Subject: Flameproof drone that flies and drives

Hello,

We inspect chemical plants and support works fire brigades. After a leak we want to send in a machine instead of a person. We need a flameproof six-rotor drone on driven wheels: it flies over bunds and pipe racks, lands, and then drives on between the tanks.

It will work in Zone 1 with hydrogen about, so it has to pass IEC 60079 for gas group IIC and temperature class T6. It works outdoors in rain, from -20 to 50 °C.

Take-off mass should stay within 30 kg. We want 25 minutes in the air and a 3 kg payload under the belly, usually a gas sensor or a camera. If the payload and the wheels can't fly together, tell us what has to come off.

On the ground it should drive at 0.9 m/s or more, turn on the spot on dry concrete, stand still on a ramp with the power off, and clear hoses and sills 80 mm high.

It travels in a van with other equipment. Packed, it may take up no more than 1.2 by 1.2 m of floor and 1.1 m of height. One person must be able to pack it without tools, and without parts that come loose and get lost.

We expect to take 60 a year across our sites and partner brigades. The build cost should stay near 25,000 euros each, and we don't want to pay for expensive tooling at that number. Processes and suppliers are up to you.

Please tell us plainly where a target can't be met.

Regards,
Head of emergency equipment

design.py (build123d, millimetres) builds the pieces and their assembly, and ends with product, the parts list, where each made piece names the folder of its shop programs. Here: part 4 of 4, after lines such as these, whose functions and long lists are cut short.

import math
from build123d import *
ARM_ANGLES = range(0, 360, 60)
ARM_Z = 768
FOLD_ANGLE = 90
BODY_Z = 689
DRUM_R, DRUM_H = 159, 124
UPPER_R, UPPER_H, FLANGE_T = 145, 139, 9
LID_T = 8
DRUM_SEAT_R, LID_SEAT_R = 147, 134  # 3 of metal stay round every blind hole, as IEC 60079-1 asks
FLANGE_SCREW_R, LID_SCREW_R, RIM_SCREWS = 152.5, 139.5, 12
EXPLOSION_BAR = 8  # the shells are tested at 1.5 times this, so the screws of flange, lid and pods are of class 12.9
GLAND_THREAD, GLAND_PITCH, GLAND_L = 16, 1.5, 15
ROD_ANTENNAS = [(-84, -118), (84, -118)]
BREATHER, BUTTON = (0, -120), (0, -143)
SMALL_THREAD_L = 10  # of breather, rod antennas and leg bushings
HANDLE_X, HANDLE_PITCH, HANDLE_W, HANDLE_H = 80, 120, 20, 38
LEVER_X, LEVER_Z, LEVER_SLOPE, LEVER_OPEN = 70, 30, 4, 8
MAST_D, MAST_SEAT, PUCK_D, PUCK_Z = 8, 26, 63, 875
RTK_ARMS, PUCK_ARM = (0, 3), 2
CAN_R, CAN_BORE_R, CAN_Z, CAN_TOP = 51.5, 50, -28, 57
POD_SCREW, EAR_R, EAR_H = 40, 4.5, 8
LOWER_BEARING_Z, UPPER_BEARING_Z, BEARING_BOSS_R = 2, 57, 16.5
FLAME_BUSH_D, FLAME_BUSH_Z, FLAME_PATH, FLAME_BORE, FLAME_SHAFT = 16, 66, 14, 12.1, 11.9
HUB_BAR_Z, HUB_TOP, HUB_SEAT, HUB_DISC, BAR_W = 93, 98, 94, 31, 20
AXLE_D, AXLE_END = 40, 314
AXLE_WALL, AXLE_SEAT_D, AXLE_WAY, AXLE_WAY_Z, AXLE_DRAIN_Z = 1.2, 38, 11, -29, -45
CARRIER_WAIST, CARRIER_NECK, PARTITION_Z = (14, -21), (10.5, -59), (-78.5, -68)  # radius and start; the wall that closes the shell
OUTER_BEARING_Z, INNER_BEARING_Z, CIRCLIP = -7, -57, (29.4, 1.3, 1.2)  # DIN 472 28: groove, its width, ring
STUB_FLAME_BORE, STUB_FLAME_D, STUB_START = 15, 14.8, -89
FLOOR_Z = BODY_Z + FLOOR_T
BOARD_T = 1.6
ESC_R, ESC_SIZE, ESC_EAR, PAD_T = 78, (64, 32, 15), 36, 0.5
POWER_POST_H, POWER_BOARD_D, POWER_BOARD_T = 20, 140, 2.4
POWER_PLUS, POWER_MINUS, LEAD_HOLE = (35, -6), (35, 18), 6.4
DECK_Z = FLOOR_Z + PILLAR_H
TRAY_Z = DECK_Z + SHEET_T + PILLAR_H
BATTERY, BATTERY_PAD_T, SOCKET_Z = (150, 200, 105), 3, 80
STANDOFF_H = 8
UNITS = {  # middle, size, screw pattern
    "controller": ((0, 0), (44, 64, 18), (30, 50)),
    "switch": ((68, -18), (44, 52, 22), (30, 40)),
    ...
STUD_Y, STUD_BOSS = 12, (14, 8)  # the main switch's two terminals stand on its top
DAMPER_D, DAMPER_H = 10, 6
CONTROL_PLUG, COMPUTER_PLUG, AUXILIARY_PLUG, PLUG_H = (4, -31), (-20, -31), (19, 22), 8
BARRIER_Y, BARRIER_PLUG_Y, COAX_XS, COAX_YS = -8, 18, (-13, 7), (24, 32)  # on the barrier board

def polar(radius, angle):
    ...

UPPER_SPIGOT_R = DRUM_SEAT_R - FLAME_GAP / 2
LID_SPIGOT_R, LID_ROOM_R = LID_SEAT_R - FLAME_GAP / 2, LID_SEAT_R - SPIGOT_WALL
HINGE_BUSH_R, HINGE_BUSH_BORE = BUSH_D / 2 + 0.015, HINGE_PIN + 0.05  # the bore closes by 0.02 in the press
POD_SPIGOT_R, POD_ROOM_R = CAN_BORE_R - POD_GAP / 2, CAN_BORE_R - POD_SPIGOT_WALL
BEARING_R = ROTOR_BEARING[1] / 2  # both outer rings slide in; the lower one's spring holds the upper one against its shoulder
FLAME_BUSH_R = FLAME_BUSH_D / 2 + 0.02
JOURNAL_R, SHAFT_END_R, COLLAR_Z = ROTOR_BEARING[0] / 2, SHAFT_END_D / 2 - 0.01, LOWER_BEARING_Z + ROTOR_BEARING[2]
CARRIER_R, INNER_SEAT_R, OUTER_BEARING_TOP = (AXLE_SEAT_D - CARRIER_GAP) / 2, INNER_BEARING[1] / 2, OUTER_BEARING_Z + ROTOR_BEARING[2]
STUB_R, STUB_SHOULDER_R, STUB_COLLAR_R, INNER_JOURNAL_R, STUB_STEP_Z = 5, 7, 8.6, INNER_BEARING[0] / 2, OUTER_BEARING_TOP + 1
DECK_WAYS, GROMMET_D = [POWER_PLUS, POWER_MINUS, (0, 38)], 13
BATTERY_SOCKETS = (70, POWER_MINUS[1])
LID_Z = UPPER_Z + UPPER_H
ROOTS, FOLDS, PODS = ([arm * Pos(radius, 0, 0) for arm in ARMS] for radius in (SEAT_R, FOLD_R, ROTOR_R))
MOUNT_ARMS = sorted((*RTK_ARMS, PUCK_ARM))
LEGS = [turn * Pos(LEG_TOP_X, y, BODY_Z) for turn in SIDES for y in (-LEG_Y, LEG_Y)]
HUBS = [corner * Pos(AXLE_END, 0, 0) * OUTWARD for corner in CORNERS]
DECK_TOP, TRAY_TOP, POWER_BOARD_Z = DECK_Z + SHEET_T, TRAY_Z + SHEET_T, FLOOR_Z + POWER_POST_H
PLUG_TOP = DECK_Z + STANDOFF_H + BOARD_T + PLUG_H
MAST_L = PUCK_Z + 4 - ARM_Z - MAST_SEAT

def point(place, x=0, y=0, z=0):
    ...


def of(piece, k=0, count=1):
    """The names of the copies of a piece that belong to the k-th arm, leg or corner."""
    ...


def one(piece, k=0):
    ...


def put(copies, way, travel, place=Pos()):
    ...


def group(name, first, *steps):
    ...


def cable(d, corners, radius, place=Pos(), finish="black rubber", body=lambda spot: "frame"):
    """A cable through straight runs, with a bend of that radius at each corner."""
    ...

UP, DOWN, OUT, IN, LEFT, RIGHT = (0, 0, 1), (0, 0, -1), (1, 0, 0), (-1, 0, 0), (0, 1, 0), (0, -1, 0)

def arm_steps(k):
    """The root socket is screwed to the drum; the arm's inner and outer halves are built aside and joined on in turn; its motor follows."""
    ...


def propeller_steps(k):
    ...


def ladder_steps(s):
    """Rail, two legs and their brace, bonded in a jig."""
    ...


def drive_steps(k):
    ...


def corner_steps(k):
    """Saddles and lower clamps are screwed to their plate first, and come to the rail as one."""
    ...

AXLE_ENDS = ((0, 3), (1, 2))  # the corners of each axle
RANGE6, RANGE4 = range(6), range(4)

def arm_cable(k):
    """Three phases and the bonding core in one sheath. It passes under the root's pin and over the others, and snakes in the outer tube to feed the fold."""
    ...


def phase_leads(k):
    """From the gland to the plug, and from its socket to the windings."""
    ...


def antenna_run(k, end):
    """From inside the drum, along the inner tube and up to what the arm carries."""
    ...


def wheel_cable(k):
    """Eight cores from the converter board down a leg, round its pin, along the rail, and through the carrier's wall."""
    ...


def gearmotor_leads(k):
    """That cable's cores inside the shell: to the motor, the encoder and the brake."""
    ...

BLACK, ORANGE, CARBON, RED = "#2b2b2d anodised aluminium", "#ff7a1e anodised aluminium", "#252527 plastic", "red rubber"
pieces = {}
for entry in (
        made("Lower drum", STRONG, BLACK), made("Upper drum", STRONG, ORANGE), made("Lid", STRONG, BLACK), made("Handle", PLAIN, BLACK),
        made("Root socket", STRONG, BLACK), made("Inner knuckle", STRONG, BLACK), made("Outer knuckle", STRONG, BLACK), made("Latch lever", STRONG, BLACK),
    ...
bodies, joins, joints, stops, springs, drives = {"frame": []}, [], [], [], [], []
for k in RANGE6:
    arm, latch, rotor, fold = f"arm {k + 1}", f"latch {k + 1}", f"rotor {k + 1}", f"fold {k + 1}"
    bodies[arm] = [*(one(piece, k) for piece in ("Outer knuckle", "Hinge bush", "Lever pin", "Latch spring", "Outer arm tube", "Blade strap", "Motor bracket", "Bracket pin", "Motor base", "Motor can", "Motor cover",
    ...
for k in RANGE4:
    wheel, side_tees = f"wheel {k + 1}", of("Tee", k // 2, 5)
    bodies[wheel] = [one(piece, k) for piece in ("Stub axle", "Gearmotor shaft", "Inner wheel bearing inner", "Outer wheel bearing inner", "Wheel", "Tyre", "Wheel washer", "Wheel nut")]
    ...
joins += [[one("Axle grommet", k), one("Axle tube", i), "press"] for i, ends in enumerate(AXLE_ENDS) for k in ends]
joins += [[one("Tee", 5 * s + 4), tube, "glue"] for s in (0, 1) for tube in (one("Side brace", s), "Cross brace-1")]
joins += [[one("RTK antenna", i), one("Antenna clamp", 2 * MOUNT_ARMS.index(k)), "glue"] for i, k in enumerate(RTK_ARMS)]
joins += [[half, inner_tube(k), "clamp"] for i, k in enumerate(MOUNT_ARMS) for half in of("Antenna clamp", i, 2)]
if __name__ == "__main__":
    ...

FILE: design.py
    joins += [[one("Antenna grommet", i), one("Antenna clamp", 2 * i), "press"] for i in range(len(MOUNT_ARMS))]
    joins += [["Mast-1", one("Antenna clamp", 2 * MOUNT_ARMS.index(PUCK_ARM)), "glue"], ["Satellite puck-1", "Mast-1", "glue"], ["Battery pad-1", "Battery tray-1", "glue"]]
    joins += [[strap, "Battery-1", "tie"] for strap in of("Battery strap", 0, 2)]  # closed by hook and loop
    joins += [[pad, "Lower drum-1", "glue"] for pad in of("Thermal pad", 0, 6)] + [[driver, "Converter board-1", "solder"] for driver in of("Wheel driver", 0, 2)]

    # The cables are pulled in with their arm or leg. An arm's cable ends in a gland and a plug at its pod, a wheel's in a gland and a plug in the drum, so each unit comes off.
    # The stator is bonded with heat-conducting epoxy for 180 C; the flame paths are greased.
    order = [
        {"put": ["Lower drum-1"]}, put(of("Leg bracket", 0, 4), DOWN, 10), put(of("Leg bracket screw", 0, 8), DOWN, 25), put(of("Leg grommet", 0, 4), DOWN, 20),
        *[put(gland, DOWN, 20) for gland in of("Cable gland", 0, 4)], put([*of("Rod antenna", 0, 2), "Power button-1"], DOWN, 20), put([*of("Leg bushing", 0, 4), "Breather-1"], UP, 130),
        {"group": "undercarriage", "steps": [{"put": ["Cross brace-1"]}, ladder_steps(0), put("@ladder 1", OUT, 40), ladder_steps(1), put("@ladder 2", IN, 40)]},
        put("@undercarriage", DOWN, 20), *[put(of("Leg bolt", k, 2), RIGHT, 32, LEGS[k]) for k in RANGE4],
        *[step for k in RANGE4 for step in corner_steps(k)],
        *[step for i, ends in enumerate(AXLE_ENDS) for step in (
            group(f"axle {i + 1}", one("Axle tube", i), *[step for k in ends for step in (
                drive_steps(k), put(f"@drive {k + 1}", UP, 240, HUBS[k]), put(one("Axle grommet", k), UP, 10),
                *[put(screw, way, 10) for screw, way in zip(of("Carrier screw, thread lock", k, 2), (DOWN, UP))])]),
            put(f"@axle {i + 1}", DOWN, 40))],
        put(of("Axle cap", 0, 8), DOWN, 30), put(of("Axle screw", 0, 16), DOWN, 40),
        *[step for k in RANGE4 for step in (put([one("Wheel", k), one("Tyre", k)], UP, 60, HUBS[k]), put(one("Wheel washer", k), UP, 40, HUBS[k]), put(one("Wheel nut", k), UP, 40, HUBS[k]))],
        *[step for k in RANGE6 for step in arm_steps(k)],
        put(of("Antenna grommet", 0, 3), UP, 25), put([*of("RTK antenna", 0, 2), "Mast-1"], UP, 25), put("Satellite puck-1", UP, 20),
        put(of("Thermal pad", 0, 6), UP, 130), put(of("Speed controller", 0, 6), UP, 130), put(of("Controller screw, thread lock", 0, 12), UP, 130),
        put([*of("Board post", 0, 4), *of("Lower pillar", 0, 4)], UP, 130), put("Power board-1", UP, 110), put(of("Power board screw", 0, 4), UP, 110),
        group("deck", "Deck-1", {"put": of("Deck grommet", 0, 3), "in_place": "opened"}, put(of("Standoff", 0, 4), DOWN, 12),
              put(["Main switch-1", "Mesh radio-1", "Edge computer-1", "RTK receiver-1"], UP, 10), put(of("Unit screw, thread lock", 0, 16), DOWN, 12),
              group("converter", "Converter board-1", put(of("Wheel driver", 0, 2), UP, 15)), put("@converter", UP, 25), put(of("Board screw", 0, 4), UP, 25), put(of("Damper", 0, 4), UP, 30), put("Flight controller-1", UP, 30)),
        put("@deck", UP, 80), put(of("Upper pillar", 0, 4), UP, 80),
        group("tray", "Battery tray-1", put(of("Standoff", 1, 4), DOWN, 12), put("Main fuse-1", UP, 10), put(of("Fuse screw", 0, 2), DOWN, 12),
              put("Barrier board-1", UP, 20), put(of("Board screw", 1, 4), UP, 20), put("Battery pad-1", UP, 25)),
        put("@tray", UP, 20), put(of("Tray screw", 0, 4), UP, 30),
        group("upper drum", "Upper drum-1", {"put": ["Drum O-ring-1"], "in_place": "opened"}), put("@upper drum", UP, 120), put(of("Flange screw", 0, RIM_SCREWS), UP, 150),
        put("Battery-1", UP, 140), {"put": of("Battery strap", 0, 2), "in_place": "tied"},
        group("lid", "Lid-1", {"put": ["Lid O-ring-1"], "in_place": "opened"}, put(of("Handle", 0, 2), UP, 10), put(of("Handle screw", 0, 4), UP, 50)),
        put("@lid", UP, 40), put(of("Lid screw", 0, RIM_SCREWS), UP, 20),
        *[step for k in RANGE6 for step in propeller_steps(k)]]

    # Supply rails
    #     Each speed controller takes up to 33 A from an XT60 plug of the power board and feeds its motor through the arm cable.
    #     A fused plug feeds the two wheel drivers on the converter board; each bridge gives its gearmotor 1.7 A, and is held to 2.5 A, the peak torque.
    #   44.4 V, 1.2 A, from the main switch's auxiliary output, or through a diode from the main rail: the converter board's two converters.
    #   24 V, 1.6 A of 5: edge computer, radio, and by the leg cables the four brakes, which two transistors release.
    #   5 V, 1 A of 5: flight controller, RTK receiver, Hall encoders and, through the barrier board, the puck and both RTK antennas.
    # Signals: CAN from the flight controller through all six speed controllers; bridge inputs, brake release and Hall lines at the converter board;
    #   coaxial leads from the radio to the rod antennas, and from the RTK receiver through the barrier board to its two antennas.
    # On and off: the button under the floor switches everything, so the shell stays shut. Disarming after a landing only stops the speed controllers, by CAN.
    #   The remote's stop opens the main output, which cuts rotors and wheels; radio and flight controller stay on, and can close it again. The brakes close without current.
    # The sealed pack warms by about 25 K in a flight; its thermistor calls for a landing at 60 C, which shortens the flight on a hot day.
    socket_x, socket_z = BATTERY[0] / 2 + 8, TRAY_TOP + BATTERY_PAD_T + SOCKET_Z
    power_top, esc_top, plug_z = POWER_BOARD_Z + POWER_BOARD_T, FLOOR_Z + PAD_T + ESC_SIZE[2], DECK_Z + STANDOFF_H + BOARD_T + 2.5
    barrier_z, loop_z, fuse_z = TRAY_Z + STANDOFF_H + BOARD_T + 2.5, TRAY_Z - 6, TRAY_TOP + 11
    controller_top, switch_top, receiver_top = DECK_TOP + DAMPER_H + 12, DECK_TOP + UNITS["switch"][1][2], DECK_TOP + UNITS["receiver"][1][2]
    (switch_x, switch_y), fuse_x, fuse_end, stud_z = UNITS["switch"][0], UNITS["fuse"][0][0], UNITS["fuse"][1][1] / 2, switch_top + STUD_BOSS[1] + 4
    coax_in, coax_out = ([(UNITS["barrier"][0][0] + x, y) for y in COAX_YS] for x in COAX_XS)

    def on_converter(plug):
        return plug[0], UNITS["converter"][0][1] + plug[1], PLUG_TOP

    def arch(d, start, end, z, finish="black rubber"):
        """A lead between two plugs that look up."""
        return cable(d, [start, (*start[:2], z), (*end[:2], z), end], 3 * d + 0.2, finish=finish)

    cables = [
        cable(8, [(socket_x, BATTERY_SOCKETS[0], socket_z), (fuse_x, BATTERY_SOCKETS[0], socket_z), (fuse_x, BATTERY_SOCKETS[0], fuse_z), (fuse_x, fuse_end, fuse_z)], 24.5, finish=RED),
        cable(8, [(fuse_x, -fuse_end, fuse_z), (fuse_x, -80, fuse_z), (switch_x, -80, stud_z), (switch_x, switch_y - STUD_Y - 5, stud_z)], 24.5, finish=RED),
        cable(8, [(switch_x - 5, POWER_PLUS[1], stud_z), (*POWER_PLUS, stud_z), (*POWER_PLUS, power_top)], 24.5, finish=RED),
        cable(8, [(socket_x, POWER_MINUS[1], socket_z), (135, POWER_MINUS[1], socket_z), (135, POWER_MINUS[1], stud_z), (*POWER_MINUS, stud_z), (*POWER_MINUS, power_top)], 24.5),
        *[cable(4, [(58, y, power_top + 5.4), (90, y, power_top + 5.4), (90, y, esc_top)], 12.1, Rot(0, 0, angle), finish) for angle in ARM_ANGLES for y, finish in ((-3.6, RED), (3.6, "black rubber"))],
        *[arm_cable(k) for k in RANGE6], *[lead for k in RANGE6 for lead in phase_leads(k)],
        cable(2, [(-13, 27, controller_top), (-13, 27, controller_top + 8), (*DECK_WAYS[2], controller_top + 8), (*DECK_WAYS[2], DECK_Z - 10), (*polar(96, 67), DECK_Z - 10), (*polar(96, 67), esc_top)], 6.3),
        *[cable(2, [(84, 16, FLOOR_Z + 8), (*polar(97, 30), FLOOR_Z + 8), point(Rot(0, 0, 60), 84, -16, FLOOR_Z + 8)], 20, Rot(0, 0, angle)) for angle in ARM_ANGLES[1:]],
        *[cable(2.5, [(x, 58, power_top + 3), (x, 128, power_top + 3), (x, 128, plug_z), (x, 104.5, plug_z)], 10, finish=finish) for x, finish in ((-2.5, RED), (2.5, "black rubber"))],
        arch(4, on_converter(CONTROL_PLUG), (4, 22, controller_top), DECK_TOP + 38), arch(3, on_converter(COMPUTER_PLUG), (-38, 35, DECK_TOP + 24), DECK_TOP + 38),
        arch(1.8, on_converter(AUXILIARY_PLUG), (52, 4, switch_top), DECK_TOP + 40, RED), arch(2, (17, -26, controller_top), (52, -38, switch_top), switch_top + 8),
        arch(3, (-17, -22, controller_top), (-38, -35, DECK_TOP + 24), DECK_TOP + 36), arch(2.5, (17, 28, controller_top), (54, 46, receiver_top), controller_top + 9),
        cable(4, [(-59, -39, plug_z), (-59, -62, plug_z), (-35, -62, plug_z)], 13),
        *[cable(2.5, [(math.copysign(35, x), -86, plug_z), (math.copysign(72, x), -86, plug_z), (x, y, DECK_Z - 14), (x, y, BODY_Z + SMALL_THREAD_L)], 12) for x, y in ROD_ANTENNAS],
        *[cable(2.5, [(*start, receiver_top), (*start, loop_z), (-133, y, loop_z), (-133, y, barrier_z + 13), (x, y, barrier_z + 13), (x, y, barrier_z)], 7.8) for start, (x, y) in zip(((60, 30), (72, 35)), coax_in)],
        cable(2.5, [(*coax_out[1], barrier_z), (*coax_out[1], barrier_z + 21), (-131, 44, barrier_z + 21), (-131, 44, loop_z), (106, 41, loop_z), (108, 36, ARM_Z + 4.7), (108, 0, ARM_Z + 4.7),
                    *antenna_run(RTK_ARMS[0], MAST_SEAT)[1:]], 8),
        cable(2.5, [(*coax_out[0], barrier_z), (*coax_out[0], barrier_z + 21), (-138, -6, barrier_z + 21), (-138, -6, TRAY_Z - 21), (-108, 0, TRAY_Z - 21), (-108, 0, ARM_Z + 4.7), *antenna_run(RTK_ARMS[1], MAST_SEAT)[1:]], 8),
        cable(2.5, [(0, -6, controller_top + 6), (0, -6, TRAY_Z - 14), *[(x, BARRIER_Y - BARRIER_PLUG_Y, z) for x, z in ((-134, TRAY_Z - 14), (-134, barrier_z), (-121, barrier_z))]], 8),
        cable(2.5, [*[(x, BARRIER_Y + BARRIER_PLUG_Y, z) for x, z in ((-121, barrier_z), (-134, barrier_z), (-134, TRAY_Z - 18))], (-120, 72, ARM_Z + 15), (-95, 100, ARM_Z + 12), (-55, 95, ARM_Z + 14), *antenna_run(PUCK_ARM, MAST_SEAT + MAST_L)], 8),
        *[cable(1.5, [(x, BUTTON[1], BODY_Z + GLAND_L), (x, BUTTON[1], DECK_Z - 12), (54 + x, -100, DECK_TOP + 16), (54 + x, -44, DECK_TOP + 16)], 10, finish=RED) for x in (-1.2, 1.2)],
        *[wheel_cable(k) for k in RANGE4], *[lead for k in RANGE4 for lead in gearmotor_leads(k)]]

    def close(seat, *rounds):
        """A point on the face that the piece seats on, and its round fits as (radius, z, band); the first is the register."""
        return {"general": "ISO 2768-mK", "datums": [seat, [0, rounds[0][0], rounds[0][1]]], "features": [{"at": [0, r, z], "size": band, "ra": 1.6} for r, z, band in rounds]}

    tolerances = {
        "Lower drum": close([0, DRUM_R - 1, DRUM_H], (DRUM_SEAT_R, DRUM_H - 10, "JS7")),
        "Upper drum": close([0, DRUM_R - 1, 0], (UPPER_SPIGOT_R, -10, "js7"), (LID_SEAT_R, UPPER_H - 10, "JS7")),
        "Lid": close([0, UPPER_R - 1, 0], (LID_SPIGOT_R, -10, "js7")),
        "Motor base": close([POD_SCREW + EAR_R - 1, POD_SCREW, CAN_Z], (POD_SPIGOT_R, CAN_Z + 10, "js6"), (BEARING_R, LOWER_BEARING_Z + 4, "H7")),
        "Motor cover": close([POD_SCREW + EAR_R - 1, POD_SCREW, CAN_TOP], (POD_SPIGOT_R, CAN_TOP - 10, "js6"), (BEARING_R, UPPER_BEARING_Z + 4, "H6"), (FLAME_BUSH_D / 2, FLAME_BUSH_Z + 7, "JS7")),
        "Flame bush": close([0, FLAME_BUSH_R - 1, 0], (FLAME_BUSH_R, 7, "js7"), (FLAME_BORE / 2, 7, "JS7")),
        "Hinge bush": close([0, HINGE_BUSH_R - 0.5, 0], (HINGE_BUSH_R, 5, "js6")),
        "Motor can": close([0, CAN_BORE_R + 1, CAN_Z], (CAN_BORE_R, CAN_Z + 10, "JS6")),
        "Rotor shaft": close([0, JOURNAL_R + 1, COLLAR_Z], (JOURNAL_R, LOWER_BEARING_Z + 4, [0, 0.009]), (JOURNAL_R, UPPER_BEARING_Z + 4, [0, 0.009]), (FLAME_SHAFT / 2, FLAME_BUSH_Z + 7, "h6")),
        "Axle tube": close([0, AXLE_D / 2 - 0.3, AXLE_END], *[(AXLE_SEAT_D / 2, way * (AXLE_END + PARTITION_Z[0]), "H8") for way in (1, -1)]),
        "Bearing carrier": close([0, CARRIER_R + 1, 0], (CARRIER_R, PARTITION_Z[0], "h8"), (BEARING_R, OUTER_BEARING_Z + 4, "H7"), (INNER_SEAT_R, INNER_BEARING_Z + 2, "H7"), (STUB_FLAME_BORE / 2, PARTITION_Z[1], "H7")),
        "Stub axle": close([0, JOURNAL_R + 0.5, OUTER_BEARING_Z], (JOURNAL_R, OUTER_BEARING_Z + 4, [0, 0.009]), (INNER_JOURNAL_R, INNER_BEARING_Z + 2, [0, 0.009]), (STUB_FLAME_D / 2, PARTITION_Z[1], "h7"))}
    loads = [{"on": "Propeller hub-1", "newtons": 100, "way": list(UP), "at": point(PODS[0], z=HUB_TOP)},  # a rotor's full thrust
             {"on": "Handle-1", "newtons": 180, "way": list(UP), "at": [-HANDLE_X, 0, LID_Z + LID_T + HANDLE_H]},  # half the take-off weight
             {"in": "Lower drum-1", "bar": EXPLOSION_BAR}]

    spin = lambda degrees: {f"rotor {k + 1}": degrees for k in RANGE6}
    product = {
        "name": "Explosion-proof land-and-air hexacopter drone on four driven wheels",
        "yearly": 60,
        "pieces": pieces, "bodies": bodies, "joins": joins, "joints": joints, "stops": stops, "springs": springs, "drives": drives, "cables": cables, "order": order, "tolerances": tolerances,
        "rolls": {"along": [0, 1, 0], "wheels": [[f"wheel {k + 1}", one("Tyre", k)] for k in RANGE4]},
        "tools": [{"on": "Lower drum-1", "at": [0, 0, BODY_Z], "payload_kg": 3}],
        "balances": True,  # it flies
        "show": [{"move": {"latch 1": LEVER_OPEN, "latch 4": LEVER_OPEN}, "seconds": 0.3}, {"move": {"fold 1": FOLD_ANGLE, "fold 4": FOLD_ANGLE}, "seconds": 1},
                 {"move": {"fold 1": 0, "fold 4": 0}, "seconds": 1}, {"move": {"latch 1": 0, "latch 4": 0}, "seconds": 0.3},
                 {"move": {"roll": -500}, "seconds": 1.5}, {"move": spin(1440), "seconds": 2.5, "steady": True}],
        "spec": {"grams": 30000, "size": [None, None, 1000], "volts": 44.4, "watts": 3300, "run_hours": 0.42, "use": "outdoor", "celsius": [-20, 50], "rpm": 2700, "loads": loads}}
